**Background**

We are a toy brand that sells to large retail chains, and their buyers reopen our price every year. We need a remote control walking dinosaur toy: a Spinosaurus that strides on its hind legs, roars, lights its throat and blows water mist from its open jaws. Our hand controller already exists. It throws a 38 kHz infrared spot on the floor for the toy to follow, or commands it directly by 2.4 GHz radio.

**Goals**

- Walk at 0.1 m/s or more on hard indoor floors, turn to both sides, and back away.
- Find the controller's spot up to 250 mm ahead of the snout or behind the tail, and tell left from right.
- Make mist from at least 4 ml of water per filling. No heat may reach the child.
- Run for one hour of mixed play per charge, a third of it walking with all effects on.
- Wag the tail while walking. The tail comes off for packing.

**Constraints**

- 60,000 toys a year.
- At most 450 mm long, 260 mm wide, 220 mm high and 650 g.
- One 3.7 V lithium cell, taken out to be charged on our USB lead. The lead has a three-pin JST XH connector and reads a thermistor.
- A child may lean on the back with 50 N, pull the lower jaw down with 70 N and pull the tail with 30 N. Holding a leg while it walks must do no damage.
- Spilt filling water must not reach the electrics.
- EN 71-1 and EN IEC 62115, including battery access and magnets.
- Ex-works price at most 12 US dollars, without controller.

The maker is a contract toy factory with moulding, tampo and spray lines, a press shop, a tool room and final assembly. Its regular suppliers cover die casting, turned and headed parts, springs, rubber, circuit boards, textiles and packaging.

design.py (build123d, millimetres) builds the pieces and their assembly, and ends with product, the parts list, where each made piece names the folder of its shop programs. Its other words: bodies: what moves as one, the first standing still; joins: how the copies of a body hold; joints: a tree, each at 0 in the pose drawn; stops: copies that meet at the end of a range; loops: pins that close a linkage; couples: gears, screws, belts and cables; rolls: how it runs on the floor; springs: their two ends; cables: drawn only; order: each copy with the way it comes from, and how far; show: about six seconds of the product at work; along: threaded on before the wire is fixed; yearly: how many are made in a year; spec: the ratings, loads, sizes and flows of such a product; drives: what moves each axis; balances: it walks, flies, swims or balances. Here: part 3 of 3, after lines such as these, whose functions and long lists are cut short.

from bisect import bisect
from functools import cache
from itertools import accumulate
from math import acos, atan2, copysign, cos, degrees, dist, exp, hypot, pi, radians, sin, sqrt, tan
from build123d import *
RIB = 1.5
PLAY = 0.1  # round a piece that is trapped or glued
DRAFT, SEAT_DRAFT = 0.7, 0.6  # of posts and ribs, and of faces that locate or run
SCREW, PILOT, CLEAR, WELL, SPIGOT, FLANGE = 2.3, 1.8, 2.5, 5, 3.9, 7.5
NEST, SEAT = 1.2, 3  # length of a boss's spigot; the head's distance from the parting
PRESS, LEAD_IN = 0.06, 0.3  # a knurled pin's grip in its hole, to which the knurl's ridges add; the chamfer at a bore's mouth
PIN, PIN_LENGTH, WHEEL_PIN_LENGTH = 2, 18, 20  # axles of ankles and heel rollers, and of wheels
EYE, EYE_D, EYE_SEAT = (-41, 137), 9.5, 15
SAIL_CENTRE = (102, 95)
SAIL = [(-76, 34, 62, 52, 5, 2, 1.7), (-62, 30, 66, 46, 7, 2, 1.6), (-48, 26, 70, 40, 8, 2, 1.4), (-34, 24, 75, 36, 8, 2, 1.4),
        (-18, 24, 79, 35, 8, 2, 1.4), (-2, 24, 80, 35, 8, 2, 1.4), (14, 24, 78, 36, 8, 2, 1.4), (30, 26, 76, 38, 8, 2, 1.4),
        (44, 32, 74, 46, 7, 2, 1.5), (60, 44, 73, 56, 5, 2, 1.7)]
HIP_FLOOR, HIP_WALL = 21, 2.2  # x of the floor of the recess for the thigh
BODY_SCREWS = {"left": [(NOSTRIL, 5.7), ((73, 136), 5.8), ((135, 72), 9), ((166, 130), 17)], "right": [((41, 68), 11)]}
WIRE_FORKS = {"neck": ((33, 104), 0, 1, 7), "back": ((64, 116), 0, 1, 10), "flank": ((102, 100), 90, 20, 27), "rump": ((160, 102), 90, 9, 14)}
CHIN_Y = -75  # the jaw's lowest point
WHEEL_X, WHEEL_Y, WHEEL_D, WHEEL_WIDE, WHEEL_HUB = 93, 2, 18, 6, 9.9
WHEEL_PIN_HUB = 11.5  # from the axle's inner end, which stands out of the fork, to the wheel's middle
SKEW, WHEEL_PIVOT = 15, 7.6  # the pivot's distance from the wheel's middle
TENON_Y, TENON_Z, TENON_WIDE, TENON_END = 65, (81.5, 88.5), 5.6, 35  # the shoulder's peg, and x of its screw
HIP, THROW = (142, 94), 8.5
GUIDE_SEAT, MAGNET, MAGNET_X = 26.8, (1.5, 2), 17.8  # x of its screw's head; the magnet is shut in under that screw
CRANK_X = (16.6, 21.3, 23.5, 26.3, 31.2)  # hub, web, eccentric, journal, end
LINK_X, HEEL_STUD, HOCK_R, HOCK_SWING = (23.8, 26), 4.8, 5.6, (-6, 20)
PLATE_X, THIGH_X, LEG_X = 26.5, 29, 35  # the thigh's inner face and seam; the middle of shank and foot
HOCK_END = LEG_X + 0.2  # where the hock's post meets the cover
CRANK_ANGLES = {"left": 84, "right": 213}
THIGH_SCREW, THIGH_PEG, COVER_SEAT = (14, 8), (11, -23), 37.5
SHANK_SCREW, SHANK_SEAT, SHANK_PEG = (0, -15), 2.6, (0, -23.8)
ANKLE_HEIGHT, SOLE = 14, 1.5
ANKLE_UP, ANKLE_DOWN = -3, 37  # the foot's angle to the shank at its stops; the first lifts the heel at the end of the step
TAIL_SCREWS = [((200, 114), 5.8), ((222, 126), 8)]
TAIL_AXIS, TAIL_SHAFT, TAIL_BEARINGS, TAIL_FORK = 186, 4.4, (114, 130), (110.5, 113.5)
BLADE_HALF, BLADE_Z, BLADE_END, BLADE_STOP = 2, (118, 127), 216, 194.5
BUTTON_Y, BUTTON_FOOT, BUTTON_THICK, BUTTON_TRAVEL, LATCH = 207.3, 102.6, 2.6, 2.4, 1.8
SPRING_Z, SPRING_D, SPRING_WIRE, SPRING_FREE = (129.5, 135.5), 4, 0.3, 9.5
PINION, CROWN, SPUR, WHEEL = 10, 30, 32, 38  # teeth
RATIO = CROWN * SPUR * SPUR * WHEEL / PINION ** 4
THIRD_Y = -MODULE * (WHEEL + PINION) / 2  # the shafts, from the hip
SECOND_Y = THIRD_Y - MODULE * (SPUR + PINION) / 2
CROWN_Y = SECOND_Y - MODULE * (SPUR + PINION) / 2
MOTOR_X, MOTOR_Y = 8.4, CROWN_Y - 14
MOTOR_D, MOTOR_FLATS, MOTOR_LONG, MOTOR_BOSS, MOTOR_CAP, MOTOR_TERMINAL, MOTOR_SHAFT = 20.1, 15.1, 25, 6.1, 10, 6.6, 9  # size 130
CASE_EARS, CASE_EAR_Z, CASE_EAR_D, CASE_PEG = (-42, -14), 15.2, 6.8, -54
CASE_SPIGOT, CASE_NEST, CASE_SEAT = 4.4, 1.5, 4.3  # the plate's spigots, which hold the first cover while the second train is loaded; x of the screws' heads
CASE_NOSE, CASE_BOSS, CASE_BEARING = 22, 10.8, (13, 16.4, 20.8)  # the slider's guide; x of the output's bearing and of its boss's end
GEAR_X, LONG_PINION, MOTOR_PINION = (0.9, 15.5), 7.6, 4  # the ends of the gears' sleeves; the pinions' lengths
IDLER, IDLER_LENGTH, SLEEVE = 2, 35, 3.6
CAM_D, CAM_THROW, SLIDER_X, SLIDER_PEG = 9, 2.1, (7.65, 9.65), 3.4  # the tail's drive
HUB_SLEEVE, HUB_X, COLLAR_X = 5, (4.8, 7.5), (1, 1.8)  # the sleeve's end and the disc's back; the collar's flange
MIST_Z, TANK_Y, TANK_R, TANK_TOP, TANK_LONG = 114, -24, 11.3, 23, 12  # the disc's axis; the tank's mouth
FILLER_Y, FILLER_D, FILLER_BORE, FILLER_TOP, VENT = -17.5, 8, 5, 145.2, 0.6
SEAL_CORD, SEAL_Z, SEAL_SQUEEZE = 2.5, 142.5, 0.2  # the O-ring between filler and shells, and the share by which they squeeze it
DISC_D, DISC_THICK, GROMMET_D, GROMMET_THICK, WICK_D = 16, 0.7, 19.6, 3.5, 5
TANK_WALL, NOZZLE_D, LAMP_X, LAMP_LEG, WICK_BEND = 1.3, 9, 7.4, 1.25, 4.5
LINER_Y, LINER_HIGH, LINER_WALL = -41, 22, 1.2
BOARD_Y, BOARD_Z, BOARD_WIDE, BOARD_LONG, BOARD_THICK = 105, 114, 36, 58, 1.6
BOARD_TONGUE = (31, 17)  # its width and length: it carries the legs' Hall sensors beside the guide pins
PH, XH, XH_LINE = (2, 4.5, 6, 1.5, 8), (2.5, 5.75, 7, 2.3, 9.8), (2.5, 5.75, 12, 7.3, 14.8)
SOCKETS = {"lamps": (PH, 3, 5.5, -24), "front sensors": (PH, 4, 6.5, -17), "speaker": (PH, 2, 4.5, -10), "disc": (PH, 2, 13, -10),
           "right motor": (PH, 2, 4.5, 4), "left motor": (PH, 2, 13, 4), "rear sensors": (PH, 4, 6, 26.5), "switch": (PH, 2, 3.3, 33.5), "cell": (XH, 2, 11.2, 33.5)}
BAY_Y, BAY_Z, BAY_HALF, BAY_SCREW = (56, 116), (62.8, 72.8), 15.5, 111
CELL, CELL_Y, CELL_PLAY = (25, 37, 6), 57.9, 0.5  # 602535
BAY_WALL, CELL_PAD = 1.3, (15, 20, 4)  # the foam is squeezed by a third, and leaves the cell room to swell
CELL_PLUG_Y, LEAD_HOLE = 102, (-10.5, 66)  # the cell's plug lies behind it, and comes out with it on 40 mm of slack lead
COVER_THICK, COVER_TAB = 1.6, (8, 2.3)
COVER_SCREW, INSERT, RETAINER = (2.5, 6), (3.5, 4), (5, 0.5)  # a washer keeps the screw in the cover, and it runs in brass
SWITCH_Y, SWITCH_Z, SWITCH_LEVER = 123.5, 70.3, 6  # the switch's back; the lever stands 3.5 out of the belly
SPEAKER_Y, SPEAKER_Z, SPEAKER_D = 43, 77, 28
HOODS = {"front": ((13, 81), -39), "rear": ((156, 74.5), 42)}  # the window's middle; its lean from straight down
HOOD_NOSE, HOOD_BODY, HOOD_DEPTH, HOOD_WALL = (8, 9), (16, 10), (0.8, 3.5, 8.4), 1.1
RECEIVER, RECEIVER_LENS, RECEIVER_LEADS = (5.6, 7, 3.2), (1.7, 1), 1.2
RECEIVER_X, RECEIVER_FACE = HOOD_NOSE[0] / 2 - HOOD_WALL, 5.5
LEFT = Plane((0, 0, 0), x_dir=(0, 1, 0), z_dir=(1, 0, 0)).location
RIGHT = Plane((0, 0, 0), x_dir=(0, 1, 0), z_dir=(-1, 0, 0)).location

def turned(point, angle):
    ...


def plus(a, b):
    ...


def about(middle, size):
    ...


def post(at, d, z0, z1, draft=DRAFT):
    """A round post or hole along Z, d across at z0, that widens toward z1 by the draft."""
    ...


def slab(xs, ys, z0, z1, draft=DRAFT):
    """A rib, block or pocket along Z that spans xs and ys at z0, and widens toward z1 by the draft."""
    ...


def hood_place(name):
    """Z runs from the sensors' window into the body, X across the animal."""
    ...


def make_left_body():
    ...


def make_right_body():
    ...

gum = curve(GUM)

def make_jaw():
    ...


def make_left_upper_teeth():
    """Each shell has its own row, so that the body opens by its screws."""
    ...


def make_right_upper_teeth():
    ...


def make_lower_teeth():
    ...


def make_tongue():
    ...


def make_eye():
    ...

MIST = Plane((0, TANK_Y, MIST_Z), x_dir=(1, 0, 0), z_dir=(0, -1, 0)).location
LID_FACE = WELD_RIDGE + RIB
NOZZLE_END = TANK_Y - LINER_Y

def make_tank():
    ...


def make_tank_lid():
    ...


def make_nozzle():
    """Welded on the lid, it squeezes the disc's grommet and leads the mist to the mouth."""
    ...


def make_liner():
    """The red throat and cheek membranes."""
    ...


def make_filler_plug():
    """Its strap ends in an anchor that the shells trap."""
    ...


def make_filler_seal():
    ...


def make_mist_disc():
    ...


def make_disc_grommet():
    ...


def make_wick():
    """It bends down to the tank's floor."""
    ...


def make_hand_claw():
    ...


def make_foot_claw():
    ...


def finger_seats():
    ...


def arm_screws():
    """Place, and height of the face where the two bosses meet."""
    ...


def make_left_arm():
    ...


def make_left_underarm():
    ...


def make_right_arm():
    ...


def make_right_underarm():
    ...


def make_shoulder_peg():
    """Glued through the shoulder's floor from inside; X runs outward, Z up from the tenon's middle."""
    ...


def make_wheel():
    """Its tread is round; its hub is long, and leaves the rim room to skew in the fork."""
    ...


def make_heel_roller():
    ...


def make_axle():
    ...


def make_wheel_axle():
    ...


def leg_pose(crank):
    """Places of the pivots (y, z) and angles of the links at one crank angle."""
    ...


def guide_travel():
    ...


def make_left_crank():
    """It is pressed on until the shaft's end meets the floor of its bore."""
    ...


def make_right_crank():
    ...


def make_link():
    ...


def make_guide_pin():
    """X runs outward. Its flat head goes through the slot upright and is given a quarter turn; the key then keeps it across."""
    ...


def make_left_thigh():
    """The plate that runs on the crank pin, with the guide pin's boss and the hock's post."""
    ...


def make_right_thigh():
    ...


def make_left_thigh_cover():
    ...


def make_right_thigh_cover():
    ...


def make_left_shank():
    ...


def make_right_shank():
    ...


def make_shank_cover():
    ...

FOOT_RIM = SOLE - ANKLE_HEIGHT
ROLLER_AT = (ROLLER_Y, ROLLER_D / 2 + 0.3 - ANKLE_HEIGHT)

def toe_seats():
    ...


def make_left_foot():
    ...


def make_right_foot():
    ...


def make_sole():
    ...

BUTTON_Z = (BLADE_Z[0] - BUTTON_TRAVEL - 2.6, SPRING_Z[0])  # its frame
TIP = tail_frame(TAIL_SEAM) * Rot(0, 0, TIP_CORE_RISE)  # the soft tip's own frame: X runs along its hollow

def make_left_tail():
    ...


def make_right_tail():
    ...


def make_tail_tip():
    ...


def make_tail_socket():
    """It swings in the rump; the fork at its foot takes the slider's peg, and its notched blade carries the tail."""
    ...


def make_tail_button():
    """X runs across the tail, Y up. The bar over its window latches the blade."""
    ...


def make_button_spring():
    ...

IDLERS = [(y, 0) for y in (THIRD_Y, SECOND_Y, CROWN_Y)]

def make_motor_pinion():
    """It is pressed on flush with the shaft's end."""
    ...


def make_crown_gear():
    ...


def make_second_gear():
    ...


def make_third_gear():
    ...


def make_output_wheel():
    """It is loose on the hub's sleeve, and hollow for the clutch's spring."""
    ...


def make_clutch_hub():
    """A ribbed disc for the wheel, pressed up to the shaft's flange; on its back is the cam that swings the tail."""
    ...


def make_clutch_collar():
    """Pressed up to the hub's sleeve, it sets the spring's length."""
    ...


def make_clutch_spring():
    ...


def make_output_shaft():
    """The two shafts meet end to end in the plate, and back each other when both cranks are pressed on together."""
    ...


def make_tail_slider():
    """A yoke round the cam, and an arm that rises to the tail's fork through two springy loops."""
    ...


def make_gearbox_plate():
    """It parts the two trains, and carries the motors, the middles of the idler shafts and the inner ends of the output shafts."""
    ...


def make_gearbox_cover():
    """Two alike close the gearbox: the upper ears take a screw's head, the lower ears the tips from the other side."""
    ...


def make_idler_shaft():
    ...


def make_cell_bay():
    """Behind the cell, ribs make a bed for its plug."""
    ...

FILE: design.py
def make_cell_cover():
    with BuildPart() as cover:
        with BuildSketch(), Locations((0, sum(BAY_Y) / 2)):
            RectangleRounded(2 * BAY_HALF - 0.2, BAY_Y[1] - BAY_Y[0] - 0.2, 1)
        extrude(amount=COVER_THICK)
        add(slab(about(0, COVER_TAB[0]), (BAY_Y[0] - COVER_TAB[1], BAY_Y[0] + 1), 0, 1.2, 0))
        add(post((0, BAY_SCREW), COVER_SCREW[0] + 0.4, 0, COVER_THICK, 0), mode=Mode.SUBTRACT)
    return cover.part


def make_sensor_hood():
    """Opaque, with an open window. Each lens lies half behind a jamb, and sees from 10 degrees on its own side to 50 on the other."""
    window, shoulder, back = HOOD_DEPTH
    inside = about(0, HOOD_BODY[1] - 2 * HOOD_WALL)
    with BuildPart() as hood:
        add([slab(*(about(0, size) for size in HOOD_NOSE), shoulder, window, -DRAFT), slab(*(about(0, size) for size in HOOD_BODY), back, shoulder, -DRAFT)])
        add([slab(about(0, 2 * RECEIVER_X), about(0, HOOD_NOSE[1] - 2 * HOOD_WALL), window, RECEIVER_FACE, SEAT_DRAFT),
             slab(about(0, 2 * RECEIVER_X + 2 * RECEIVER_LENS[0]), about(0, 2 * RECEIVER_LENS[0]), RECEIVER_FACE - RECEIVER_LENS[1] - 0.05, RECEIVER_FACE, 0),
             slab(about(0, 2 * RECEIVER_X + RECEIVER[0] + PLAY), inside, RECEIVER_FACE, back)], mode=Mode.SUBTRACT)
    return hood.part


def make_main_board():
    with BuildPart() as board:
        with BuildSketch():
            Rectangle(BOARD_WIDE, BOARD_LONG)
            with Locations((0, BOARD_LONG / 2)):
                Rectangle(*BOARD_TONGUE, align=(Align.CENTER, Align.MIN))
        extrude(amount=BOARD_THICK)
    return board.part


# ================================================================ Bought parts
STANDING, HANGING = (Align.CENTER, Align.CENTER, Align.MIN), (Align.CENTER, Align.CENTER, Align.MAX)


@cache
def make_screw(length, flange=0):
    """Pan-head tapping screw with a cross recess; some have a flange."""
    with BuildPart() as screw:
        with BuildSketch(Plane.XZ):
            head = [(flange / 2, 0), (flange / 2, 0.6), (2.2, 0.6)] if flange else [(2.2, 0)]
            Polygon((0, -length), (0.25, -length), (SCREW / 2, 1.84 - length), (SCREW / 2, 0), *head, (2.2, 1.1), (1.45, 1.9), (0, 1.9), align=None)
        revolve(axis=Axis.Z)
        with Locations((0, 0, 1.9)):
            for turn in (0, 90):
                Box(2.2, 0.5, 1, rotation=(0, 0, turn), align=HANGING, mode=Mode.SUBTRACT)
    return screw.part


def make_cover_screw():
    """ISO 7045."""
    r, length = COVER_SCREW[0] / 2, COVER_SCREW[1]
    with BuildPart() as screw:
        with BuildSketch(Plane.XZ):
            Polygon((0, -length), (r - 0.3, -length), (r, 0.3 - length), (r, 0), (2.5, 0), (2.5, 0.95), (1.45, 2.1), (0, 2.1), align=None)
        revolve(axis=Axis.Z)
        with Locations((0, 0, 2.1)):
            for turn in (0, 90):
                Box(2.4, 0.5, 1.1, rotation=(0, 0, turn), align=HANGING, mode=Mode.SUBTRACT)
    return screw.part


def ring(d, bore, long):
    with BuildPart() as tube:
        Cylinder(d / 2, long, align=HANGING)
        Cylinder(bore / 2, long, align=HANGING, mode=Mode.SUBTRACT)
    return tube.part


def make_insert():
    return ring(INSERT[0], COVER_SCREW[0], INSERT[1])


def make_retainer():
    return ring(RETAINER[0], COVER_SCREW[0] - PRESS, RETAINER[1])


def make_motor():
    with BuildPart() as motor:
        for less, top, long in ((0, 0, MOTOR_LONG - 5), (1, 5 - MOTOR_LONG, 5)):  # the can and its end cap
            with BuildSketch(Plane.XY.offset(top)):
                Circle((MOTOR_D - less) / 2)
                Rectangle(MOTOR_D + 1, MOTOR_FLATS - less, mode=Mode.INTERSECT)
            extrude(amount=-long)
        fillet(motor.faces().sort_by(Axis.Z)[-1].edges(), 0.9)
        Cylinder(MOTOR_BOSS / 2, 1.6, align=STANDING)
        Cylinder(IDLER / 2 + 0.02, 5.2, mode=Mode.SUBTRACT)
        with Locations((0, 0, -MOTOR_LONG)):
            Cylinder(MOTOR_CAP / 2, 2, align=HANGING)
            with GridLocations(2 * MOTOR_TERMINAL, 0, 2, 1):
                Box(0.4, 2, 3, align=HANGING)
    return motor.part


def make_motor_shaft():
    with BuildPart() as shaft:
        with Locations((0, 0, -2.5)):
            Cylinder(IDLER / 2, MOTOR_SHAFT + 2.5, align=STANDING)
        chamfer(shaft.edges().group_by(Axis.Z)[-1], 0.2)
    return shaft.part


def make_cell():
    wide, long, thick = CELL
    with BuildPart() as cell:
        with Locations((0, (long - 4) / 2, 0)):
            Box(wide, long - 4, thick, align=STANDING)
        fillet(cell.edges().filter_by(Axis.Y), 1.8)
        with Locations((0, long - 2, thick / 2)):
            Box(wide - 1.5, 4, 4.8)  # the taped protection board
    return cell.part


def make_cell_pad():
    with BuildPart() as pad:
        Box(*CELL_PAD, align=HANGING)
    return pad.part


def make_magnet():
    with BuildPart() as magnet:
        Cylinder(MAGNET[0] / 2, MAGNET[1], align=STANDING)
        chamfer(magnet.edges().filter_by(GeomType.CIRCLE), 0.15)
    return magnet.part


def make_speaker():
    with BuildPart() as speaker:
        with BuildSketch(Plane.XZ):
            r = SPEAKER_D / 2
            Polygon((0, -1), (5, -2), (r - 2.8, -0.6), (r - 2, -0.6), (r - 2, 0), (r, 0), (r, -1.1), (r - 2.3, -1.1), (r - 2.6, -3.1), (6.75, -3.1), (6.75, -5), (0, -5), align=None)
        revolve(axis=Axis.Z)
        with Locations((0, -8.9, -3.1)):
            Box(5, 3.6, 0.8, align=HANGING)  # solder tags
    return speaker.part


def make_switch():
    with BuildPart() as switch:
        Box(8.6, 4.4, 4.5, align=STANDING)
        with Locations((0, 0, 4.5)):
            Box(4.2, 1.7, 2, mode=Mode.SUBTRACT)
        with GridLocations(2, 0, 3, 1):
            Box(0.6, 0.4, 3.2, align=HANGING)
    return switch.part


def make_switch_lever():
    with BuildPart() as lever:
        with Locations((-1, 0, 3.55)):
            Box(2, 1.5, SWITCH_LEVER + 0.95, align=STANDING)
    return lever.part


def make_lamp():
    with BuildPart() as lamp:
        Cylinder(1.5, 5.2, align=STANDING)
        fillet(lamp.edges().sort_by(Axis.Z)[-1], 1.35)
        Cylinder(1.9, 1, align=STANDING)
        with GridLocations(2.5, 0, 2, 1):
            Box(0.5, 0.5, 4, align=HANGING)
    return lamp.part


def make_receiver():
    with BuildPart() as receiver:
        Box(*RECEIVER, align=STANDING)
        Cylinder(RECEIVER_LENS[0] / 2, RECEIVER_LENS[1], align=HANGING)
        with Locations((0, 0, RECEIVER[2])), GridLocations(0, 2.5, 1, 3):
            Box(0.4, 0.5, RECEIVER_LEADS, align=STANDING)
    return receiver.part


def plug_body(series, pins, top, grip=0):
    pitch, deep, _, floor, _ = series
    with BuildPart() as body:
        with Locations((0, 0, floor)):
            Box((pins + 1) * pitch - 1.1 + grip, deep - 1.2, top - floor, align=STANDING)
            with Locations((0, -deep / 2 + 0.3, 0)):
                Box(1.4, 0.6, top - floor, align=STANDING)  # key
    return body.part


@cache
def make_socket(series, pins):
    pitch, deep, high, *_ = series
    with BuildPart() as socket:
        Box((pins + 1) * pitch - 0.1, deep, high, align=STANDING)
        add(plug_body(series, pins, high), mode=Mode.SUBTRACT)
    return socket.part


@cache
def make_plug(series, pins):
    pitch, deep, *_, top = series
    with BuildPart() as plug:
        add(plug_body(series, pins, top, 0.04))
        with Locations((0, 0, top)):
            Box((pins + 1) * pitch - 0.2, deep - 1.2, 1.2, align=HANGING)
    return plug.part


# ================================================================ Places
SIDES = ("left", "right")
WAY, ON_SIDE = {"left": 1, "right": -1}, {"left": LEFT, "right": RIGHT}
POSE = {side: leg_pose(CRANK_ANGLES[side]) for side in SIDES}
ANKLE_ANGLE = {"left": ANKLE_DOWN, "right": -POSE["right"]["shank"]}
TRAINS = [Pos(0, *HIP) * Rot(0, turn, 0) * LEFT for turn in (0, 180)]
MOTORS = [train * Plane((MOTOR_Y, 0, MOTOR_X), x_dir=(0, 1, 0), z_dir=(1, 0, 0)).location for train in TRAINS]
RECEIVERS = [hood_place(name) * Rot(0, 0, turn) * Pos(RECEIVER_X, 0, RECEIVER_FACE) for name in HOODS for turn in (0, 180)]
LAMPS = [MIST * Pos(way * LAMP_X, 0, NOZZLE_END - LINER_WALL - 1) * Rot(0, 0, 90) for way in (1, -1)]
DISC = MIST * Pos(0, 0, LID_FACE + GROMMET_THICK / 2)
SPEAKER = Pos(0, SPEAKER_Y, SPEAKER_Z) * Rot(180, 0, 0)
SWITCH = Plane((0, SWITCH_Y, SWITCH_Z), x_dir=(0, 1, 0), z_dir=(0, 0, -1)).location
CONNECTORS = {name: (series, pins, Pos(x, BOARD_Y + y, BOARD_Z + BOARD_THICK)) for name, (series, pins, x, y) in SOCKETS.items()}
CONNECTORS["bay"] = XH_LINE, 3, Plane((-XH_LINE[4] / 2, CELL_PLUG_Y, BAY_Z[0] + XH_LINE[1] / 2), x_dir=(0, 1, 0), z_dir=(1, 0, 0)).location
TWO_WAY, FOUR_WAY = ([place for series, pins, place in CONNECTORS.values() if (series, pins) == (PH, n)] for n in (2, 4))


def facing(point, way):
    return Plane(point, z_dir=way).location


def sideways(side, x, at):
    """Z points outward, at x from the middle."""
    return facing((WAY[side] * x, *at), (WAY[side], 0, 0))


def link_place(side, pivot, angle):
    return Pos(0, *POSE[side][pivot]) * Rot(POSE[side][angle], 0, 0) * ON_SIDE[side]


def on_link(side, pivot, angle, at):
    return plus(POSE[side][pivot], turned(at, POSE[side][angle]))


def foot_place(side):
    return Pos(WAY[side] * LEG_X, *POSE[side]["ankle"]) * Rot(POSE[side]["shank"] + ANKLE_ANGLE[side], 0, 0)


def guide_place(side):
    return Pos(0, *POSE[side]["guide"]) * Rot(POSE[side]["thigh"], 0, 0) * Rot(0, 0, 90 - 90 * WAY[side])


def roller_at(side):
    return tuple((foot_place(side) * Pos(0, *ROLLER_AT)).position)[1:]


def claw_place(side, seat):
    origin, ahead = seat.position, seat.x_axis.direction
    flip = lambda v: Vector(WAY[side] * v.X, v.Y, v.Z)
    return Plane(flip(origin), x_dir=flip(ahead), z_dir=flip(ahead).cross(Vector(0, 0, 1))).location


WHEEL_AT = (WHEEL_Y, WHEEL_D / 2)
AXLES = [*((side, POSE[side]["ankle"]) for side in SIDES), *((side, roller_at(side)) for side in SIDES)]
COVER_BOSS = facing((0, BAY_SCREW, BAY_Z[0]), (0, 0, -1))
SCREWS = {  # 2.3 x 8
    **{f"{side} body": [sideways(side, SEAT, at) for at, _ in BODY_SCREWS[side]] for side in SIDES},
    "tail": [sideways("right", SEAT, at) for at, _ in TAIL_SCREWS],
    **{f"{side} arm": [facing((WAY[side] * x, y, z - 2), (0, 0, -1)) for (x, y), z in arm_screws()] for side in SIDES},
    **{f"{side} shoulder": [Pos(WAY[side] * TENON_END, TENON_Y, TENON_Z[1] + RIB)] for side in SIDES},
    **{f"{side} thigh": [sideways(side, COVER_SEAT, on_link(side, "pin", "thigh", THIGH_SCREW))] for side in SIDES},
    **{f"{side} hock": [sideways(side, HOCK_END - SEAT, POSE[side]["hock"]) * Rot(180, 0, 0)] for side in SIDES}}
PIVOT_SCREWS = [*(sideways(side, CRANK_X[4], POSE[side]["pin"]) for side in SIDES),
                *(sideways(side, LINK_X[0] - 0.2, POSE[side]["heel"]) * Rot(180, 0, 0) for side in SIDES)]

if __name__ == "__main__":
    eye, peg, wheel, axle, link, sole, hood = make_eye(), make_shoulder_peg(), make_wheel(), make_axle(), make_link(), make_sole(), make_sensor_hood()
    shank_cover, heel_roller, motor, motor_shaft, pinion = make_shank_cover(), make_heel_roller(), make_motor(), make_motor_shaft(), make_motor_pinion()
    hub, output_shaft, idler_shaft, lamp, receiver = make_clutch_hub(), make_output_shaft(), make_idler_shaft(), make_lamp(), make_receiver()
    wheel_axle, guide_pin = make_wheel_axle(), make_guide_pin()
    assembly = Compound(children=[
        LEFT * make_left_body(),  # Left body-1
        RIGHT * make_right_body(),  # Right body-1
        Pos() * make_jaw(),  # Jaw-1
        Pos() * make_left_upper_teeth(),  # Left upper teeth-1
        Pos() * make_right_upper_teeth(),  # Right upper teeth-1
        Pos() * make_lower_teeth(),  # Lower teeth-1
        Pos() * make_tongue(),  # Tongue-1
        *[sideways(side, EYE_SEAT, EYE) * eye for side in SIDES],  # Eye
        MIST * make_tank(),  # Tank-1
        MIST * make_tank_lid(),  # Tank lid-1
        MIST * make_nozzle(),  # Nozzle-1
        MIST * make_liner(),  # Throat liner-1
        MIST * make_wick(),  # Wick-1
        DISC * make_mist_disc(),  # Mist disc-1
        DISC * make_disc_grommet(),  # Disc grommet-1
        Pos(0, FILLER_Y, FILLER_TOP) * make_filler_plug(),  # Filler plug-1
        Pos(0, FILLER_Y, SEAL_Z) * make_filler_seal(),  # Filler seal-1
        *[place * lamp for place in LAMPS],  # Mouth LED
        Pos() * make_left_arm(),  # Left arm-1
        Pos() * make_left_underarm(),  # Left underarm-1
        Pos() * make_right_arm(),  # Right arm-1
        Pos() * make_right_underarm(),  # Right underarm-1
        *[Pos(0, TENON_Y, sum(TENON_Z) / 2) * Rot(0, 0, turn) * peg for turn in (0, 180)],  # Shoulder peg
        *[claw_place(side, seat) * make_hand_claw() for side in SIDES for seat in finger_seats()],  # Hand claw
        *[sideways(side, WHEEL_X, WHEEL_AT) * wheel for side in SIDES],  # Wheel
        *[sideways(side, WHEEL_X - WHEEL_PIN_HUB, WHEEL_AT) * wheel_axle for side in SIDES],  # Wheel axle

        *[sideways(side, LEG_X - PIN_LENGTH / 2, at) * axle for side, at in AXLES],  # Axle
        Pos(0, *HIP) * Rot(CRANK_ANGLES["left"], 0, 0) * LEFT * make_left_crank(),  # Left crank-1
        Pos(0, *HIP) * Rot(CRANK_ANGLES["right"], 0, 0) * RIGHT * make_right_crank(),  # Right crank-1
        *[link_place(side, "eccentric", "link") * link for side in SIDES],  # Link
        link_place("left", "pin", "thigh") * make_left_thigh(),  # Left thigh-1
        link_place("right", "pin", "thigh") * make_right_thigh(),  # Right thigh-1
        *[guide_place(side) * guide_pin for side in SIDES],  # Guide pin
        *[sideways(side, MAGNET_X, POSE[side]["guide"]) * make_magnet() for side in SIDES],  # Magnet
        link_place("left", "pin", "thigh") * make_left_thigh_cover(),  # Left thigh cover-1
        link_place("right", "pin", "thigh") * make_right_thigh_cover(),  # Right thigh cover-1
        link_place("left", "hock", "shank") * make_left_shank(),  # Left shank-1
        link_place("right", "hock", "shank") * make_right_shank(),  # Right shank-1
        *[link_place(side, "hock", "shank") * Rot(0, 0, turn) * shank_cover for side, turn in zip(SIDES, (0, 180))],  # Shank cover
        foot_place("left") * make_left_foot(),  # Left foot-1
        foot_place("right") * make_right_foot(),  # Right foot-1
        foot_place("left") * Pos(0, 0, -ANKLE_HEIGHT) * sole,  # Sole-1
        foot_place("right") * Pos(0, 0, FOOT_RIM) * Rot(0, 180, 0) * sole,  # Sole-2
        *[foot_place(side) * claw_place(side, seat) * make_foot_claw() for side in SIDES for seat in toe_seats()],  # Foot claw
        *[sideways(side, LEG_X, at) * heel_roller for side, at in AXLES[2:]],  # Heel roller
        LEFT * make_left_tail(),  # Left tail-1
        RIGHT * make_right_tail(),  # Right tail-1
        LEFT * TIP * make_tail_tip(),  # Tail tip-1
        LEFT * make_tail_socket(),  # Tail socket-1
        Pos(0, BUTTON_Y, 0) * Rot(90, 0, 0) * make_tail_button(),  # Tail button-1
        Pos(0, BUTTON_Y, SPRING_Z[0]) * make_button_spring(),  # Button spring-1
        TRAINS[0] * make_gearbox_plate(),  # Gearbox plate-1
        TRAINS[0] * make_tail_slider(),  # Tail slider-1
        *[train * make_gearbox_cover() for train in TRAINS],  # Gearbox cover
        *[TRAINS[0] * Pos(*at, -IDLER_LENGTH / 2) * idler_shaft for at in IDLERS],  # Idler shaft
        *[place * motor for place in MOTORS],  # Motor
        *[place * motor_shaft for place in MOTORS],  # Motor shaft
        *[place * Pos(0, 0, MOTOR_SHAFT - MOTOR_PINION) * pinion for place in MOTORS],  # Motor pinion
        *[train * Pos(CROWN_Y, 0) * make_crown_gear() for train in TRAINS],  # Crown gear
        *[train * Pos(SECOND_Y, 0) * make_second_gear() for train in TRAINS],  # Second gear
        *[train * Pos(THIRD_Y, 0) * make_third_gear() for train in TRAINS],  # Third gear
        *[train * make_output_wheel() for train in TRAINS],  # Output wheel
        *[train * hub for train in TRAINS],  # Clutch hub
        *[train * make_clutch_collar() for train in TRAINS],  # Clutch collar
        *[train * Pos(0, 0, COLLAR_X[1]) * make_clutch_spring() for train in TRAINS],  # Clutch spring
        *[train * output_shaft for train in TRAINS],  # Output shaft
        Pos() * make_cell_bay(),  # Cell bay-1
        Pos(0, 0, BAY_Z[0] - COVER_THICK) * make_cell_cover(),  # Cell cover-1
        COVER_BOSS * Pos(0, 0, COVER_THICK) * make_cover_screw(),  # Cover screw-1
        COVER_BOSS * make_retainer(),  # Screw retainer-1
        COVER_BOSS * Pos(0, 0, -RETAINER[1]) * make_insert(),  # Insert-1
        Pos(0, CELL_Y, BAY_Z[0]) * make_cell(),  # Cell-1
        Pos(0, CELL_Y + CELL[1] / 2 - 2, BAY_Z[1] - BAY_WALL) * make_cell_pad(),  # Cell pad-1
        Pos(0, BOARD_Y, BOARD_Z) * make_main_board(),  # Main board-1
        *[place * make_socket(PH, 2) for place in TWO_WAY],  # Two-way socket
        *[place * make_plug(PH, 2) for place in TWO_WAY],  # Two-way plug
        CONNECTORS["lamps"][2] * make_socket(PH, 3),  # Three-way socket-1
        CONNECTORS["lamps"][2] * make_plug(PH, 3),  # Three-way plug-1
        *[place * make_socket(PH, 4) for place in FOUR_WAY],  # Four-way socket
        *[place * make_plug(PH, 4) for place in FOUR_WAY],  # Four-way plug
        CONNECTORS["cell"][2] * make_socket(XH, 2),  # Supply socket-1
        CONNECTORS["cell"][2] * make_plug(XH, 2),  # Supply plug-1
        CONNECTORS["bay"][2] * make_socket(XH_LINE, 3),  # Cell socket-1
        CONNECTORS["bay"][2] * make_plug(XH_LINE, 3),  # Cell plug-1
        *[hood_place(name) * hood for name in HOODS],  # Sensor hood
        *[place * receiver for place in RECEIVERS],  # Infrared receiver
        SPEAKER * make_speaker(),  # Speaker-1
        SWITCH * make_switch(),  # Power switch-1
        SWITCH * make_switch_lever(),  # Switch lever-1
        *[place * make_screw(8) for places in SCREWS.values() for place in places],  # Screw
        *[train * Pos(y, CASE_EAR_Z, CASE_SEAT) * make_screw(12) for train in TRAINS for y in CASE_EARS],  # Gearbox screw
        *[sideways(side, LEG_X - SHANK_SEAT, on_link(side, "hock", "shank", SHANK_SCREW)) * Rot(180, 0, 0) * make_screw(6) for side in SIDES],  # Shank screw
        *[sideways(side, GUIDE_SEAT, POSE[side]["guide"]) * make_screw(6) for side in SIDES],  # Guide screw
        *[place * make_screw(6, FLANGE) for place in PIVOT_SCREWS],  # Pivot screw
    ])


# ================================================================ Wiring
def point(place, x=0, y=0, z=0):
    return tuple((place * Pos(x, y, z)).position)


def pin_of(name, k, above=0):
    """Where lead k leaves a plug."""
    (pitch, *_, top), pins, place = CONNECTORS[name]
    return point(place, (k - (pins - 1) / 2) * pitch, 0, top + above)


def wire(colour, *points, d=0.8):
    ways = [(Vector(points[min(k + 1, len(points) - 1)]) - Vector(points[max(k - 1, 0)])).normalized() for k in range(len(points))]
    return {"d": d, "finish": f"{colour} plastic", "through": [["frame", list(p), list(w)] for p, w in zip(points, ways)]}


def lead(name, k, colour, way, *end, step=(0, 0, 0.9), d=0.8):
    """From pin k of a plug along a way that it shares with its neighbours: a pair lies a step apart, and a second pair to the right of it."""
    aside = Vector(step) * (k % 2 - 0.5) + Vector(-0.9 * (k // 2), 0, 0)
    return wire(colour, pin_of(name, k), pin_of(name, k, 1.2), *(tuple(Vector(p) + aside) for p in way), *end, d=d)


def through(fork, lane, way=-1):
    """The points before and behind a fork's slot, lane from its mouth; way is -1 forward or downward."""
    at, turn, mouth, _ = WIRE_FORKS[fork]
    return [(-mouth - lane, *plus(at, turned((way * reach, 0), turn))) for reach in (-2.5, 2.5)]


def to_chest(lane):
    return [(-1 - lane, 76, 123), *through("back", lane)]


def to_mouth(lane):
    return [*to_chest(lane), (-1 - lane, 48, 108), *through("neck", lane), (-3 - lane, 12, 116), (-4 - lane, -4, 134), (-4.3 - lane, -11, 138.6), (-4.3 - lane, -24, 138.6)]


def to_belly(lane):
    return [(-4, 126, 128), (-16, 108, 127), (-20 - lane, 103, 118), *through("flank", lane), (-19 - lane, 101, 84)]


RECEIVER_TIP = RECEIVER[2] + RECEIVER_LEADS
LEAD_X, LEAD_Z = LEAD_HOLE[0], BAY_Z[1] - BAY_WALL - 1.3  # the cell's slack lead lies over the cell
cables = []
for k, colour in enumerate(("red", "black")):
    pole = 1 - 2 * k
    for n, (side, place) in enumerate(zip(SIDES, MOTORS)):
        cables.append(lead(f"{side} motor", k, colour, [(-2 - 2 * n, 98, 127), *to_chest(7 + 1.1 * n), (-4 - 4 * n, 57, 110), (WAY[side] * MOTOR_X, 58, 98)],
                           *(point(place, pole * MOTOR_TERMINAL, 0, -MOTOR_LONG - z) for z in (7, 3)), step=(0, 0, 1), d=1))
    cables.append(lead("disc", k, colour, [(4, 88, 126.5), *to_mouth(1), (-3, -27.6, 136)], *(point(DISC, pole * 0.6, y) for y in (14, DISC_D / 2))))
    cables.append(lead("speaker", k, colour, [(-3, 88, 126), *to_chest(5.9), (-6, 55, 108), (-3, 53, 92)], *(point(SPEAKER, pole * 1.4, -8.9, -z) for z in (7, 3.9))))
    cables.append(lead("cell", k, colour, [*to_belly(4.5), (-17, 84, 77), (LEAD_X, LEAD_HOLE[1] + 2, 76.5), (LEAD_X, LEAD_HOLE[1] - 2, BAY_Z[1]),
                                           (LEAD_X, LEAD_HOLE[1] + 3, LEAD_Z), (LEAD_X, CELL_Y + CELL[1] - 2, LEAD_Z), (LEAD_X - 1.5, CELL_PLUG_Y - 2, LEAD_Z - 2)],
                       *(pin_of("bay", 2 - 2 * k, -XH_LINE[4] - back) for back in (2, 0)), step=(1.4, 0, 0), d=1.3))
    cables.append(lead("switch", k, colour, [*to_belly(2), (-12, 112, 76.5), (-5, SWITCH_Y - 2, 75.5)], *(point(SWITCH, -2 * k, 0, -z) for z in (4.6, 3.2)), step=(0, 0.9, 0)))
for k, colour in enumerate(("red", "white", "black")):  # the white lead is the thermistor's, for the charger
    cables.append(wire(colour, (9 - 1.6 * k, CELL_Y + CELL[1], BAY_Z[0] + 3), (11.5 - 1.3 * k, CELL_Y + CELL[1] + 2.5, BAY_Z[0] + 3), pin_of("bay", 2 - k, 4.5 - 1.4 * k), pin_of("bay", 2 - k), d=1.3))
for k, (colour, which, leg) in enumerate((("red", 0, LAMP_LEG), ("black", 0, -LAMP_LEG), ("red", 1, LAMP_LEG))):
    way = WAY[SIDES[which]]
    cables.append(lead("lamps", k, colour, [*to_mouth(2), (way * 3 - 3, -30, 135), (way * LAMP_X, -33.4, 124)], *(point(LAMPS[which], leg, 0, -z) for z in (5.2, 4))))
# The cathodes' lead goes on under the nozzle to the second lamp.
cables.append(wire("black", point(LAMPS[0], -LAMP_LEG, 0, -4), *((x, -33.4, MIST_Z + z) for x, z in (turned((0, -LAMP_X), a) for a in (60, 30, 0, -30, -60))),
                   point(LAMPS[1], -LAMP_LEG, 0, -4)))
for name, pair, way, step in (("front sensors", RECEIVERS[:2], [*to_chest(4), (-5, 48, 108), *through("neck", 4), (-4, 23, 95)], (0, 0, 0.9)),
                              ("rear sensors", RECEIVERS[2:], [(-3, 138, 127), (-9, 156, 121), *through("rump", 3.3), (-12.4, 159.5, 92), (-12, 155.5, 88.5)], (0, 0.9, 0))):
    for k, (colour, which, y) in enumerate((("red", 1, 2.5), ("black", 1, 0), ("yellow", 0, -2.5), ("white", 1, -2.5))):
        cables.append(lead(name, k, colour, way, *(point(pair[which], 0, y, RECEIVER_TIP + z) for z in (0.9, 0)), step=step))
    for colour, y in (("red", 2.5), ("black", 0)):  # the supply goes on to the second receiver
        cables.append(wire(colour, point(pair[0], 0, y, RECEIVER_TIP), point(pair[0], -RECEIVER_X, 0, RECEIVER_TIP + 0.6 + y / 4), point(pair[1], 0, y, RECEIVER_TIP)))


# ================================================================ The product
def copies(name, *numbers):
    return [f"{name}-{n}" for n in numbers]


def screws(*groups):
    order = [group for group, places in SCREWS.items() for _ in places]
    return [f"Screw-{k + 1}" for k, group in enumerate(order) if group in groups]


def put(names, way=None, travel=40, **more):
    return {"put": [names] if isinstance(names, str) else names, **({"from": list(way), "travel": travel} if way else {}), **more}


def made(name, material, colour, **more):
    return {name: {"folder": name.lower().replace(" ", "_"), "material": material, "finish": colour, **more}}


def bought(name, what, material, finish, grams, **more):
    return {name: {"bought": what, "material": material, "finish": finish, "grams": grams, **more}}


def hinge(name, on, moves, at, axis=(1, 0, 0), **more):
    return {"name": name, "type": "hinge", "on": on, "moves": moves, "at": list(at), "axis": list(axis), **more}


POM, STEEL = "acetal (POM)", "cold-heading steel C10C"
HIDE, TAN, DARK, RED, WHITE, BLACK = (f"{c} plastic" for c in ("#62604c", "#b5a97c", "#484a47", "#7a1020", "#e9e6dc", "#17171a"))
UP, DOWN, AHEAD, BEHIND, FROM_LEFT, FROM_RIGHT = (0, 0, 1), (0, 0, -1), (0, -1, 0), (0, 1, 0), (1, 0, 0), (-1, 0, 0)
pieces = {}
for names, material, finish in (
        (["Left body", "Right body"], "ABS", HIDE), (["Jaw"], "ABS", TAN), (["Left upper teeth", "Right upper teeth", "Lower teeth"], "PVC", "#e2d9bd plastic"),
        (["Tongue", "Throat liner"], "PVC", RED), (["Eye"], "ABS", "#d9601f plastic"), (["Nozzle", "Tank lid"], "ABS", RED), (["Tank"], "ABS", RED),
        (["Filler plug"], "silicone", "#4a4b3f rubber"), (["Left arm", "Right arm"], "PVC", "#8a7552 plastic"),
        (["Left underarm", "Right underarm"], "PVC", "#a9a27c plastic"), (["Wheel"], POM, "#8f8a62 plastic"), (["Hand claw", "Foot claw"], "PVC", BLACK),
        (["Left thigh", "Right thigh", "Left thigh cover", "Right thigh cover"], "ABS", DARK), (["Left shank", "Right shank", "Shank cover"], "ABS", "#4a3d36 plastic"),
        (["Left foot", "Right foot"], "PVC", "#a7763f plastic"), (["Sole"], "rubber", "black rubber"), (["Left tail", "Right tail"], "PVC", "#7a6248 plastic"), (["Tail button"], "ABS", "#7a6248 plastic"),
        (["Tail tip"], "TPE", "#7a6248 plastic"), (["Left crank", "Right crank", "Link", "Heel roller", "Guide pin"], POM, BLACK), (["Axle", "Wheel axle", "Output shaft"], STEEL, "nickel"),
        (["Motor pinion", "Crown gear", "Second gear", "Third gear", "Output wheel", "Clutch hub", "Clutch collar", "Tail slider", "Tail socket"], POM, WHITE),
        (["Gearbox plate", "Gearbox cover"], "ABS", WHITE), (["Shoulder peg", "Cell bay", "Cell cover"], "ABS", HIDE), (["Sensor hood"], "ABS", BLACK),
        (["Button spring"], "stainless steel 304", "stainless steel"), (["Clutch spring"], "spring steel", "steel"), (["Main board"], "FR4", "green")):
    for name in names:
        pieces |= made(name, material, finish)
MOTOR, DISC_UNIT = "small brushed DC motor 130, 3.7 V, 13000 rpm, with knurled shaft", "ultrasonic mist disc 16 mm, 110 kHz, 1.5 W, with its grommet"
SLIDE_SWITCH = "switch SS12D00G6, SPDT, 0.3 A, 2 mm travel"
pieces |= {"Screw": {"bought": "TAPPING 2.3x8"}, "Gearbox screw": {"bought": "TAPPING 2.3x12"}, "Shank screw": {"bought": "TAPPING 2.3x6"},
           "Guide screw": {"bought": "TAPPING 2.3x6"}, "Cover screw": {"bought": "ISO7045 M{}x{}".format(*COVER_SCREW)},
           "Insert": {"bought": f"INSERT M{COVER_SCREW[0]}x{INSERT[1]}"}, "Filler seal": {"bought": f"ORING {FILLER_D}x{SEAL_CORD}"},
           **bought("Screw retainer", f"nylon retaining washer for an M{COVER_SCREW[0]} screw", "PA6", WHITE, 0.01),
           "Magnet": {"bought": "MAGNET {}x{}".format(*MAGNET)}, "Mouth LED": {"bought": "LED 3", "finish": "#3a6cff plastic"},
           **bought("Pivot screw", "flanged tapping screw 2.3 x 6", "steel", "zinc steel", 0.45, threads=[{"male": True, "d": SCREW, "pitch": -1, "from": [0, 0, 0], "to": [0, 0, -6]}]),
           **bought("Idler shaft", f"ground steel shaft {IDLER} x {IDLER_LENGTH}", "steel", "steel", 0.86),
           **bought("Motor", MOTOR, "steel", "zinc steel", 16.6), **bought("Motor shaft", MOTOR, "steel", "steel", 0.27),
           **bought("Mist disc", DISC_UNIT, "stainless steel", "stainless steel", 0.7), **bought("Disc grommet", DISC_UNIT, "silicone", "white rubber", 0.8),
           **bought("Wick", "cotton wick 5 x 19", "felt", "white", 0.1),
           **bought("Cell", "high-rate lithium pouch cell 602535, 3.7 V 500 mAh, with 5 A protection board and thermistor", "aluminium", "aluminium", 11),
           **bought("Cell pad", "self-adhesive foam pad {} x {} x {}".format(*CELL_PAD), "foam", "black rubber", 0.1),
           **bought("Speaker", "speaker 28 mm, 8 ohm 0.5 W", "steel", "zinc steel", 5.5),
           **bought("Power switch", SLIDE_SWITCH, "steel", "zinc steel", 0.37), **bought("Switch lever", SLIDE_SWITCH, POM, BLACK, 0.04),
           **bought("Infrared receiver", "infrared receiver 38 kHz, 2.5 to 5.5 V", "epoxy", BLACK, 0.3)}
for name, what, grams in (("Two-way", "PH {}, 2 pins, 2 A", 0.1), ("Three-way", "PH {}, 3 pins, 2 A", 0.15), ("Four-way", "PH {}, 4 pins, 2 A", 0.2),
                          ("Supply", "XH {}, 2 pins, 3 A", 0.2), ("Cell", "XH wire-to-wire {}, 3 pins, 3 A", 0.4)):
    for part in ("socket", "plug"):
        pieces |= bought(f"{name} {part}", "JST " + what.format(part), "PA6", WHITE, grams)

bodies = {"frame": ["Right body-1"], "slider": ["Tail slider-1"], "tail socket": ["Tail socket-1"], "button": ["Tail button-1"], "switch lever": ["Switch lever-1"],
          "tail": ["Left tail-1", "Right tail-1", "Tail tip-1", "Button spring-1", *screws("tail")]}
joins = [["Lower teeth-1", "Jaw-1", "glue"], ["Tongue-1", "Lower teeth-1", "glue"],
         ["Tank lid-1", "Tank-1", "weld"], ["Nozzle-1", "Tank lid-1", "weld"], ["Throat liner-1", "Nozzle-1", "glue"],
         ["Filler plug-1", "Tank-1", "press"],  # it is squeezed in by a finger, and pulled out for each filling
         ["Cell pad-1", "Cell bay-1", "glue"], ["Insert-1", "Cell bay-1", "press"], ["Screw retainer-1", "Cover screw-1", "press"],
         *([f"Infrared receiver-{k + 1}", f"Sensor hood-{k // 2 + 1}", "glue"] for k in range(len(RECEIVERS)))]
BOARD_SOCKETS = [*copies("Two-way socket", *range(1, len(TWO_WAY) + 1)), "Three-way socket-1", *copies("Four-way socket", *range(1, len(FOUR_WAY) + 1)), "Supply socket-1"]
BOARD_PLUGS = [name.replace("socket", "plug") for name in BOARD_SOCKETS]
joins += [*([name, "Main board-1", "solder"] for name in BOARD_SOCKETS),
          *([name, name.replace("plug", "socket"), "press"] for name in [*BOARD_PLUGS, "Cell plug-1"])]  # plugs hold by friction and pull out
joints, loops, couples, stops, drives, groups, train_steps, limb_steps = [], [], [], [], [], [], [], []
for n, side in enumerate(SIDES, 1):
    Side, way, pose = side.capitalize(), WAY[side], POSE[side]
    outward, inward, claws = (way, 0, 0), (-way, 0, 0), range(3 * n - 2, 3 * n + 1)
    at = lambda x, yz: (way * x, *yz)
    # The output wheel turns with the crank, but slips on its hub above 0.13 N m
    bodies |= {f"{side} crank": [f"{Side} crank-1", *(f"{name}-{n}" for name in ("Output shaft", "Clutch hub", "Output wheel", "Clutch spring", "Clutch collar", "Pivot screw"))],
               f"{side} thigh": [f"{Side} thigh-1", f"{Side} thigh cover-1", f"Guide pin-{n}", f"Magnet-{n}", f"Guide screw-{n}", *screws(f"{side} thigh", f"{side} hock")],
               f"{side} link": [f"Link-{n}"],
               f"{side} shank": [f"{Side} shank-1", f"Shank cover-{n}", f"Shank screw-{n}", f"Pivot screw-{n + 2}", f"Axle-{n}"],
               f"{side} foot": [f"{Side} foot-1", f"Sole-{n}", *copies("Foot claw", *claws)],
               f"{side} roller": [f"Heel roller-{n}", f"Axle-{n + 2}"], f"{side} wheel": [f"Wheel-{n}", f"Wheel axle-{n}"],
               f"{side} third gear": [f"Third gear-{n}"], f"{side} second gear": [f"Second gear-{n}"], f"{side} crown gear": [f"Crown gear-{n}"],
               f"{side} rotor": [f"Motor shaft-{n}", f"Motor pinion-{n}"]}
    joins += [[f"Eye-{n}", f"{Side} body-1", "glue"], [f"Shoulder peg-{n}", f"{Side} body-1", "glue"], [f"Mouth LED-{n}", "Throat liner-1", "glue"],
              [f"{Side} upper teeth-1", f"{Side} body-1", "glue"], [f"Gearbox cover-{n}", "Gearbox plate-1", "press"],
              [f"Sole-{n}", f"{Side} foot-1", "glue"], [f"Wheel axle-{n}", f"Wheel-{n}", "press"], [f"Axle-{n}", f"{Side} shank-1", "press"],
              [f"Axle-{n}", f"Shank cover-{n}", "press"], [f"Axle-{n + 2}", f"Heel roller-{n}", "press"], [f"Motor pinion-{n}", f"Motor shaft-{n}", "press"],
              *([name, f"Output shaft-{n}", "press"] for name in (f"Clutch hub-{n}", f"Clutch collar-{n}", f"{Side} crank-1")), [f"Magnet-{n}", f"Guide pin-{n}", "press"],
              *([f"Hand claw-{k}", f"{Side} arm-1", "glue"] for k in claws), *([f"Foot claw-{k}", f"{Side} foot-1", "glue"] for k in claws)]
    ankle = [ANKLE_UP - ANKLE_ANGLE[side], ANKLE_DOWN - ANKLE_ANGLE[side]]
    joints += [hinge(f"{side} hip", "frame", f"{side} crank", at(HIP_FLOOR, HIP)),
               hinge(f"{side} thigh", f"{side} crank", f"{side} thigh", at(THIGH_X, pose["pin"])),
               hinge(f"{side} link", f"{side} crank", f"{side} link", at(sum(LINK_X) / 2, pose["eccentric"])),
               hinge(f"{side} hock", f"{side} thigh", f"{side} shank", at(THIGH_X + 3, pose["hock"])),
               hinge(f"{side} ankle", f"{side} shank", f"{side} foot", at(LEG_X, pose["ankle"]), range=ankle, holds_by="load",  # it hangs, or the floor turns it
                     **({"after": {"right hip": 180}} if side == "right" else {})),
               hinge(f"{side} roller", f"{side} foot", f"{side} roller", at(LEG_X, roller_at(side))),
               # The wheel turns with its axle, whose tilt is the steering; its lean is only the slot's play.
               {"name": f"{side} wheel", "type": "ball", "on": "frame", "moves": f"{side} wheel", "at": [way * WHEEL_X - WHEEL_PIVOT, *WHEEL_AT], "axis": [1, 0, 0],
                "range": {"tilt": [-SKEW, 0], "lean": [-0.4, 0.4]}, "holds_by": "load"},
               *(hinge(f"{side} {gear} gear", "frame", f"{side} {gear} gear", at(MOTOR_X, plus(HIP, shaft))) for gear, shaft in zip(("third", "second", "crown"), IDLERS)),
               hinge(f"{side} rotor", "frame", f"{side} rotor", point(MOTORS[n - 1]), (0, 1, 0))]
    stops += [{"joint": f"{side} ankle", "at": end, "between": [f"{Side} foot-1", f"{Side} shank-1"]} for end in ankle]
    loops += [{"between": ["frame", f"{side} thigh"], "type": "slot", "at": list(at(HIP_FLOOR - 1, pose["guide"])), "axis": [1, 0, 0], "along": [0, 0, 1]},
              {"between": [f"{side} link", f"{side} shank"], "at": list(at(sum(LINK_X) / 2, pose["heel"])), "axis": [1, 0, 0]}]
    couples += [{"follows": f"{side} third gear", "drive": f"{side} hip", "ratio": -WHEEL / PINION, "between": [f"Third gear-{n}", f"Output wheel-{n}"]},
                {"follows": f"{side} second gear", "drive": f"{side} third gear", "ratio": -SPUR / PINION, "between": [f"Second gear-{n}", f"Third gear-{n}"]},
                {"follows": f"{side} crown gear", "drive": f"{side} second gear", "ratio": -SPUR / PINION, "between": [f"Crown gear-{n}", f"Second gear-{n}"]},
                {"follows": f"{side} rotor", "drive": f"{side} crown gear", "ratio": -way * CROWN / PINION, "between": [f"Motor pinion-{n}", f"Crown gear-{n}"]}]
    # 0.7 mN m at 65% through the train, at 60 rpm; the clutch slips at the peak. Walking, the controller holds both legs at 50 rpm, half a turn apart.
    # To turn on the spot, either way, it sets both soles down and runs one leg forward and the other back: about 10 degrees for each such step.
    drives.append({"joint": f"{side} hip", "by": [f"Motor-{n}", f"Motor shaft-{n}"], "rated": round(0.0007 * RATIO * 0.65, 3), "peak": 0.13, "speed": 360})
    groups += [
        {"group": f"{side} motor", "steps": [put([f"Motor-{n}", f"Motor shaft-{n}"]), put(f"Motor pinion-{n}", BEHIND, 10)]},
        {"group": f"{side} output", "steps": [put(f"Output shaft-{n}"), *(put(f"{name}-{n}", inward, 15) for name in ("Clutch hub", "Output wheel", "Clutch spring", "Clutch collar"))]},
        {"group": f"{side} arm", "steps": [
            put(f"{Side} underarm-1"), put(f"{Side} arm-1", UP), put(screws(f"{side} arm"), DOWN, 30),
            *(put(f"Hand claw-{k}", tuple(claw_place(side, seat).x_axis.direction), 10) for k, seat in zip(claws, finger_seats())),
            put(f"Wheel-{n}", DOWN, 25), put(f"Wheel axle-{n}", outward, 22)]},
        {"group": f"{side} foot", "steps": [
            put(f"{Side} foot-1"), *(put(f"Foot claw-{k}", tuple((foot_place(side) * claw_place(side, seat)).x_axis.direction), 10) for k, seat in zip(claws, toe_seats())),
            put([f"Sole-{n}", f"Heel roller-{n}"], tuple(-foot_place(side).z_axis.direction), 15), put(f"Axle-{n + 2}", outward, 22)]},
        {"group": f"{side} shank", "steps": [
            put(f"{Side} shank-1"), put(f"Shank cover-{n}", outward, 10), put(f"Shank screw-{n}", inward, 15),
            put(f"@{side} foot", (0, *turned((0, -1), pose["shank"])), 20), put(f"Axle-{n}", outward, 22)]},
        {"group": f"{side} leg", "steps": [
            put(f"{Side} thigh-1"), put(f"@{side} shank", outward, 30), put(f"Link-{n}", inward, 15), put(f"Pivot screw-{n + 2}", inward, 15)]},
        {"group": f"{side} guide", "steps": [put(f"Guide pin-{n}"), put(f"Magnet-{n}", outward, 10)]}]
    train_steps += [put(f"@{side} output", outward), *([put("Tail slider-1", outward)] if side == "left" else []),
                    put([f"Crown gear-{n}", f"Third gear-{n}"], outward), put(f"Second gear-{n}", outward), put(f"@{side} motor", outward), put(f"Gearbox cover-{n}", outward)]
    limb_steps += [put(f"@{side} guide", turn={"at": list(at(HIP_FLOOR, pose["guide"])), "axis": [1, 0, 0], "angle": 90 - pose["thigh"]},
                       path=[[0, 0, sum(guide_travel()) / 2 - pose["guide"][1]], [way * 20, 0, 0]]),
                   put(f"@{side} leg", outward), put([f"Pivot screw-{n}", f"Guide screw-{n}"], outward, 15),
                   put(f"{Side} thigh cover-1", outward, 30), put(screws(f"{side} thigh"), outward, 25), put(screws(f"{side} hock"), inward, 15),
                   put(f"@{side} arm", outward, 30), put(screws(f"{side} shoulder"), UP, 25), put(f"Eye-{n}", outward, 15)]

SLIDER_MIDDLE = sum(SLIDER_X) / 2
joints += [{"name": "slider", "type": "slide", "on": "frame", "moves": "slider", "at": [SLIDER_MIDDLE, HIP[0] + CASE_NOSE - 5, HIP[1]], "axis": [0, 1, 0]},
           hinge("tail swing", "frame", "tail socket", (0, TAIL_AXIS, sum(BLADE_Z) / 2), UP),
           {"name": "tail mount", "type": "slide", "on": "tail socket", "moves": "tail", "at": [0, BUTTON_Y, sum(BLADE_Z) / 2], "axis": [0, 1, 0], "range": [0, 25],
            "comes_out": True, "after": {"tail button": BUTTON_TRAVEL}, "holds_by": ["Tail button-1", "Tail socket-1"]},
           {"name": "tail button", "type": "slide", "on": "tail", "moves": "button", "at": [0, BUTTON_Y, BUTTON_Z[0]], "axis": [0, 0, 1], "range": [0, BUTTON_TRAVEL]},
           {"name": "power", "type": "slide", "on": "frame", "moves": "switch lever", "at": list(point(SWITCH, -1, 0, 4)), "axis": [0, 1, 0], "range": [0, 2],
            "holds_by": ["Switch lever-1", "Power switch-1"]}]
loops += [{"between": ["slider", "left crank"], "type": "slot", "at": [SLIDER_MIDDLE, HIP[0], HIP[1] + CAM_THROW], "axis": [1, 0, 0], "along": [0, 0, 1]},
          {"between": ["tail socket", "slider"], "type": "slot", "at": [SLIDER_MIDDLE, TAIL_AXIS, sum(TAIL_FORK) / 2], "axis": [0, 0, 1], "along": [1, 0, 0]}]
stops += [{"joint": "tail button", "at": end, "between": ["Tail button-1", "Left tail-1"]} for end in (0, BUTTON_TRAVEL)]


def hanging_foot(side, crank):
    """The ankle's angle when the foot hangs from it, with its claws on the floor or at a stop."""
    pose = leg_pose(CRANK_ANGLES[side] + crank)
    pitch = next((a for a in range(60) if pose["ankle"][1] + turned((-38, 1.2 - ANKLE_HEIGHT), a + 1)[1] < 1.4), 60)
    return min(max(round(pitch - pose["shank"]), ANKLE_UP), ANKLE_DOWN) - ANKLE_ANGLE[side]


def stride(crank, skew):
    legs = {f"{side} {joint}": value for side in SIDES for joint, value in (("hip", crank), ("ankle", hanging_foot(side, crank)), ("wheel.tilt", skew))}
    return {"move": {"roll": STRIDE * crank / 360, **legs}, "seconds": SHOW_STEP / WALK_SPEED, "steady": True}


STRIDE, WALK_SPEED, SHOW_STEP = 150, 300, 30
walk = [*(stride(crank, 0) for crank in range(SHOW_STEP, 3 * 360 + 1, SHOW_STEP)),
        *(stride(3 * 360 - back, -SKEW * min(back / 90, 1)) for back in range(SHOW_STEP, 2 * 360 + 1, SHOW_STEP))]

product = {
    "name": "Remote-control walking Spinosaurus with mist",
    "yearly": 60000,
    "pieces": pieces,
    "bodies": bodies,
    "joins": joins,
    "joints": joints,
    "stops": stops,
    "loops": loops,
    "couples": couples,
    "drives": drives,
    "balances": True,
    "rolls": {"along": [0, -1, 0], "wheels": [[f"{side} wheel.turn", f"Wheel-{n}"] for n, side in enumerate(SIDES, 1)]},
    "springs": [{"copy": "Button spring-1", "from": ["button", [0, BUTTON_Y, SPRING_Z[0]]], "to": ["tail", [0, BUTTON_Y, SPRING_Z[1]]]}],
    # Rails: BAT, 3.7 V from the cell through its plug, the "cell" lead (22 AWG, 3 A plugs) and a 2 A resettable fuse: 1.3 A in play, 2.9 A at most.
    #   VSW, the same behind three P-MOSFETs whose gates the power switch pulls down ("switch" lead): off, it cuts the drives and all else.
    #   +3V0, 100 mA from a regulator on VSW, for controller, radio and sensors. The cell is taken out to be charged, on a USB lead that reads its thermistor.
    # Left and right motor: a MOSFET bridge each on VSW, by the "left motor" and "right motor" leads: 0.3 A walking, and held to 1 A at a start or a stall by resistors
    #   in series; they coast to rest before they reverse, and have no brake. A Hall sensor on the board feels each guide pin's magnet pass; a leg that stays away is switched off.
    # Mist disc: MOSFET and tapped coil on VSW, 0.5 A for 70 V peak to peak and 1.5 W, "disc" lead. Mouth LEDs: resistors from VSW and one MOSFET, 15 mA each, "lamps" lead.
    # Speaker: voice chip, transistor and resistor on VSW, 0.3 A at most, "speaker" lead. Four infrared receivers: one input each, "front sensors" and "rear sensors" leads.
    "cables": cables,
    "order": [
        *groups,
        {"group": "gearbox", "steps": [put("Gearbox plate-1"), put(copies("Idler shaft", 1, 2, 3), FROM_LEFT), *train_steps,
                                       put(copies("Gearbox screw", 1, 2), FROM_LEFT, 30), put(copies("Gearbox screw", 3, 4), FROM_RIGHT, 30)]},
        {"group": "throat", "steps": [put("Throat liner-1"), put(copies("Mouth LED", 1, 2), BEHIND, 30)]},
        {"group": "mist unit", "steps": [put("Tank lid-1"), put("Wick-1", BEHIND, 20), put("Tank-1", BEHIND, 20), put(["Mist disc-1", "Disc grommet-1"], AHEAD, 10),
                                         put("Nozzle-1", AHEAD, 10), put("@throat", AHEAD, 30), put("Filler seal-1", UP, 10), put("Filler plug-1", UP, 10)]},
        {"group": "jaw", "steps": [put("Jaw-1"), put("Lower teeth-1", UP, 15), put("Tongue-1", UP, 15)]},
        {"group": "mouth", "steps": [put("@mist unit"), put("@jaw", DOWN, 30)]},
        {"group": "board", "steps": [put("Main board-1"), put(BOARD_SOCKETS, UP, 10)]},
        {"group": "bay", "steps": [put("Cell bay-1"), put(["Insert-1", "Cell pad-1"], DOWN, 15)]},
        {"group": "cell plug", "steps": [put("Cell socket-1"), put("Cell plug-1", FROM_LEFT, 10)]},
        *({"group": f"{name} sensor", "steps": [put(f"Sensor hood-{n}"), *(put(f"Infrared receiver-{k}", tuple(hood_place(name).z_axis.direction), 10) for k in (2 * n - 1, 2 * n))]}
          for n, name in enumerate(HOODS, 1)),
        {"group": "left shell", "steps": [put("Left body-1"), put("Shoulder peg-1", FROM_RIGHT), put("Left upper teeth-1", DOWN, 15)]},
        {"group": "latch", "steps": [put("Tail socket-1"), put("Tail button-1", path=[[0, 0, BUTTON_TRAVEL], [0, 15, 0]]), put("Button spring-1", UP, 10)]},
        {"group": "tail", "steps": [put("Left tail-1"), put(["@latch", "Tail tip-1"], FROM_RIGHT, 25),
                                    put("Right tail-1", FROM_RIGHT, 25), put(screws("tail"), FROM_RIGHT, 25)]},
        put("Right body-1"),
        put("Right upper teeth-1", DOWN, 15),
        put(["Shoulder peg-2", "Speaker-1"], FROM_LEFT),
        put(["Power switch-1", "Switch lever-1"], FROM_LEFT),
        *(put(f"@{name}", FROM_LEFT, 60) for name in ("tail", "front sensor", "rear sensor", "bay", "gearbox", "board", "mouth")),
        put(BOARD_PLUGS, UP, 10),  # each unit comes with its lead, which is now laid in the forks and plugged in
        put("@left shell", FROM_LEFT, 60),
        put(screws("left body"), FROM_LEFT),
        put(screws("right body"), FROM_RIGHT),
        put("Left crank-1", FROM_LEFT, 20),
        put("Right crank-1", FROM_RIGHT, 20),
        *limb_steps,
        put(["Cell-1", "@cell plug", "Screw retainer-1"], DOWN, 20),
        put("Cell cover-1", turn={"at": [0, BAY_Y[0], BAY_Z[0] - COVER_THICK], "axis": [1, 0, 0], "angle": -20}, path=[[0, 3.5, -1.3], [0, 0, -20]]),
        put("Cover screw-1", DOWN, 15)],
    "show": [{"light": True, "seconds": 0.5}, *walk],
    "spec": {"grams": 564, "volts": 3.7, "run_hours": 1,
             # A child leans on the sail, and pulls the jaw and the tail.
             "loads": [{"on": "Left body-1", "newtons": 50, "way": list(DOWN), "at": [1, SAIL_CENTRE[0], SAIL_CENTRE[1] + SAIL[5][2]]},
                       {"on": "Jaw-1", "newtons": 70, "way": list(DOWN), "at": [0, CHIN_Y, gum(CHIN_Y)]},
                       {"on": "Left tail-1", "newtons": 30, "way": list(BEHIND), "at": [8, *TAIL_SCREWS[1][0]]}]},
}
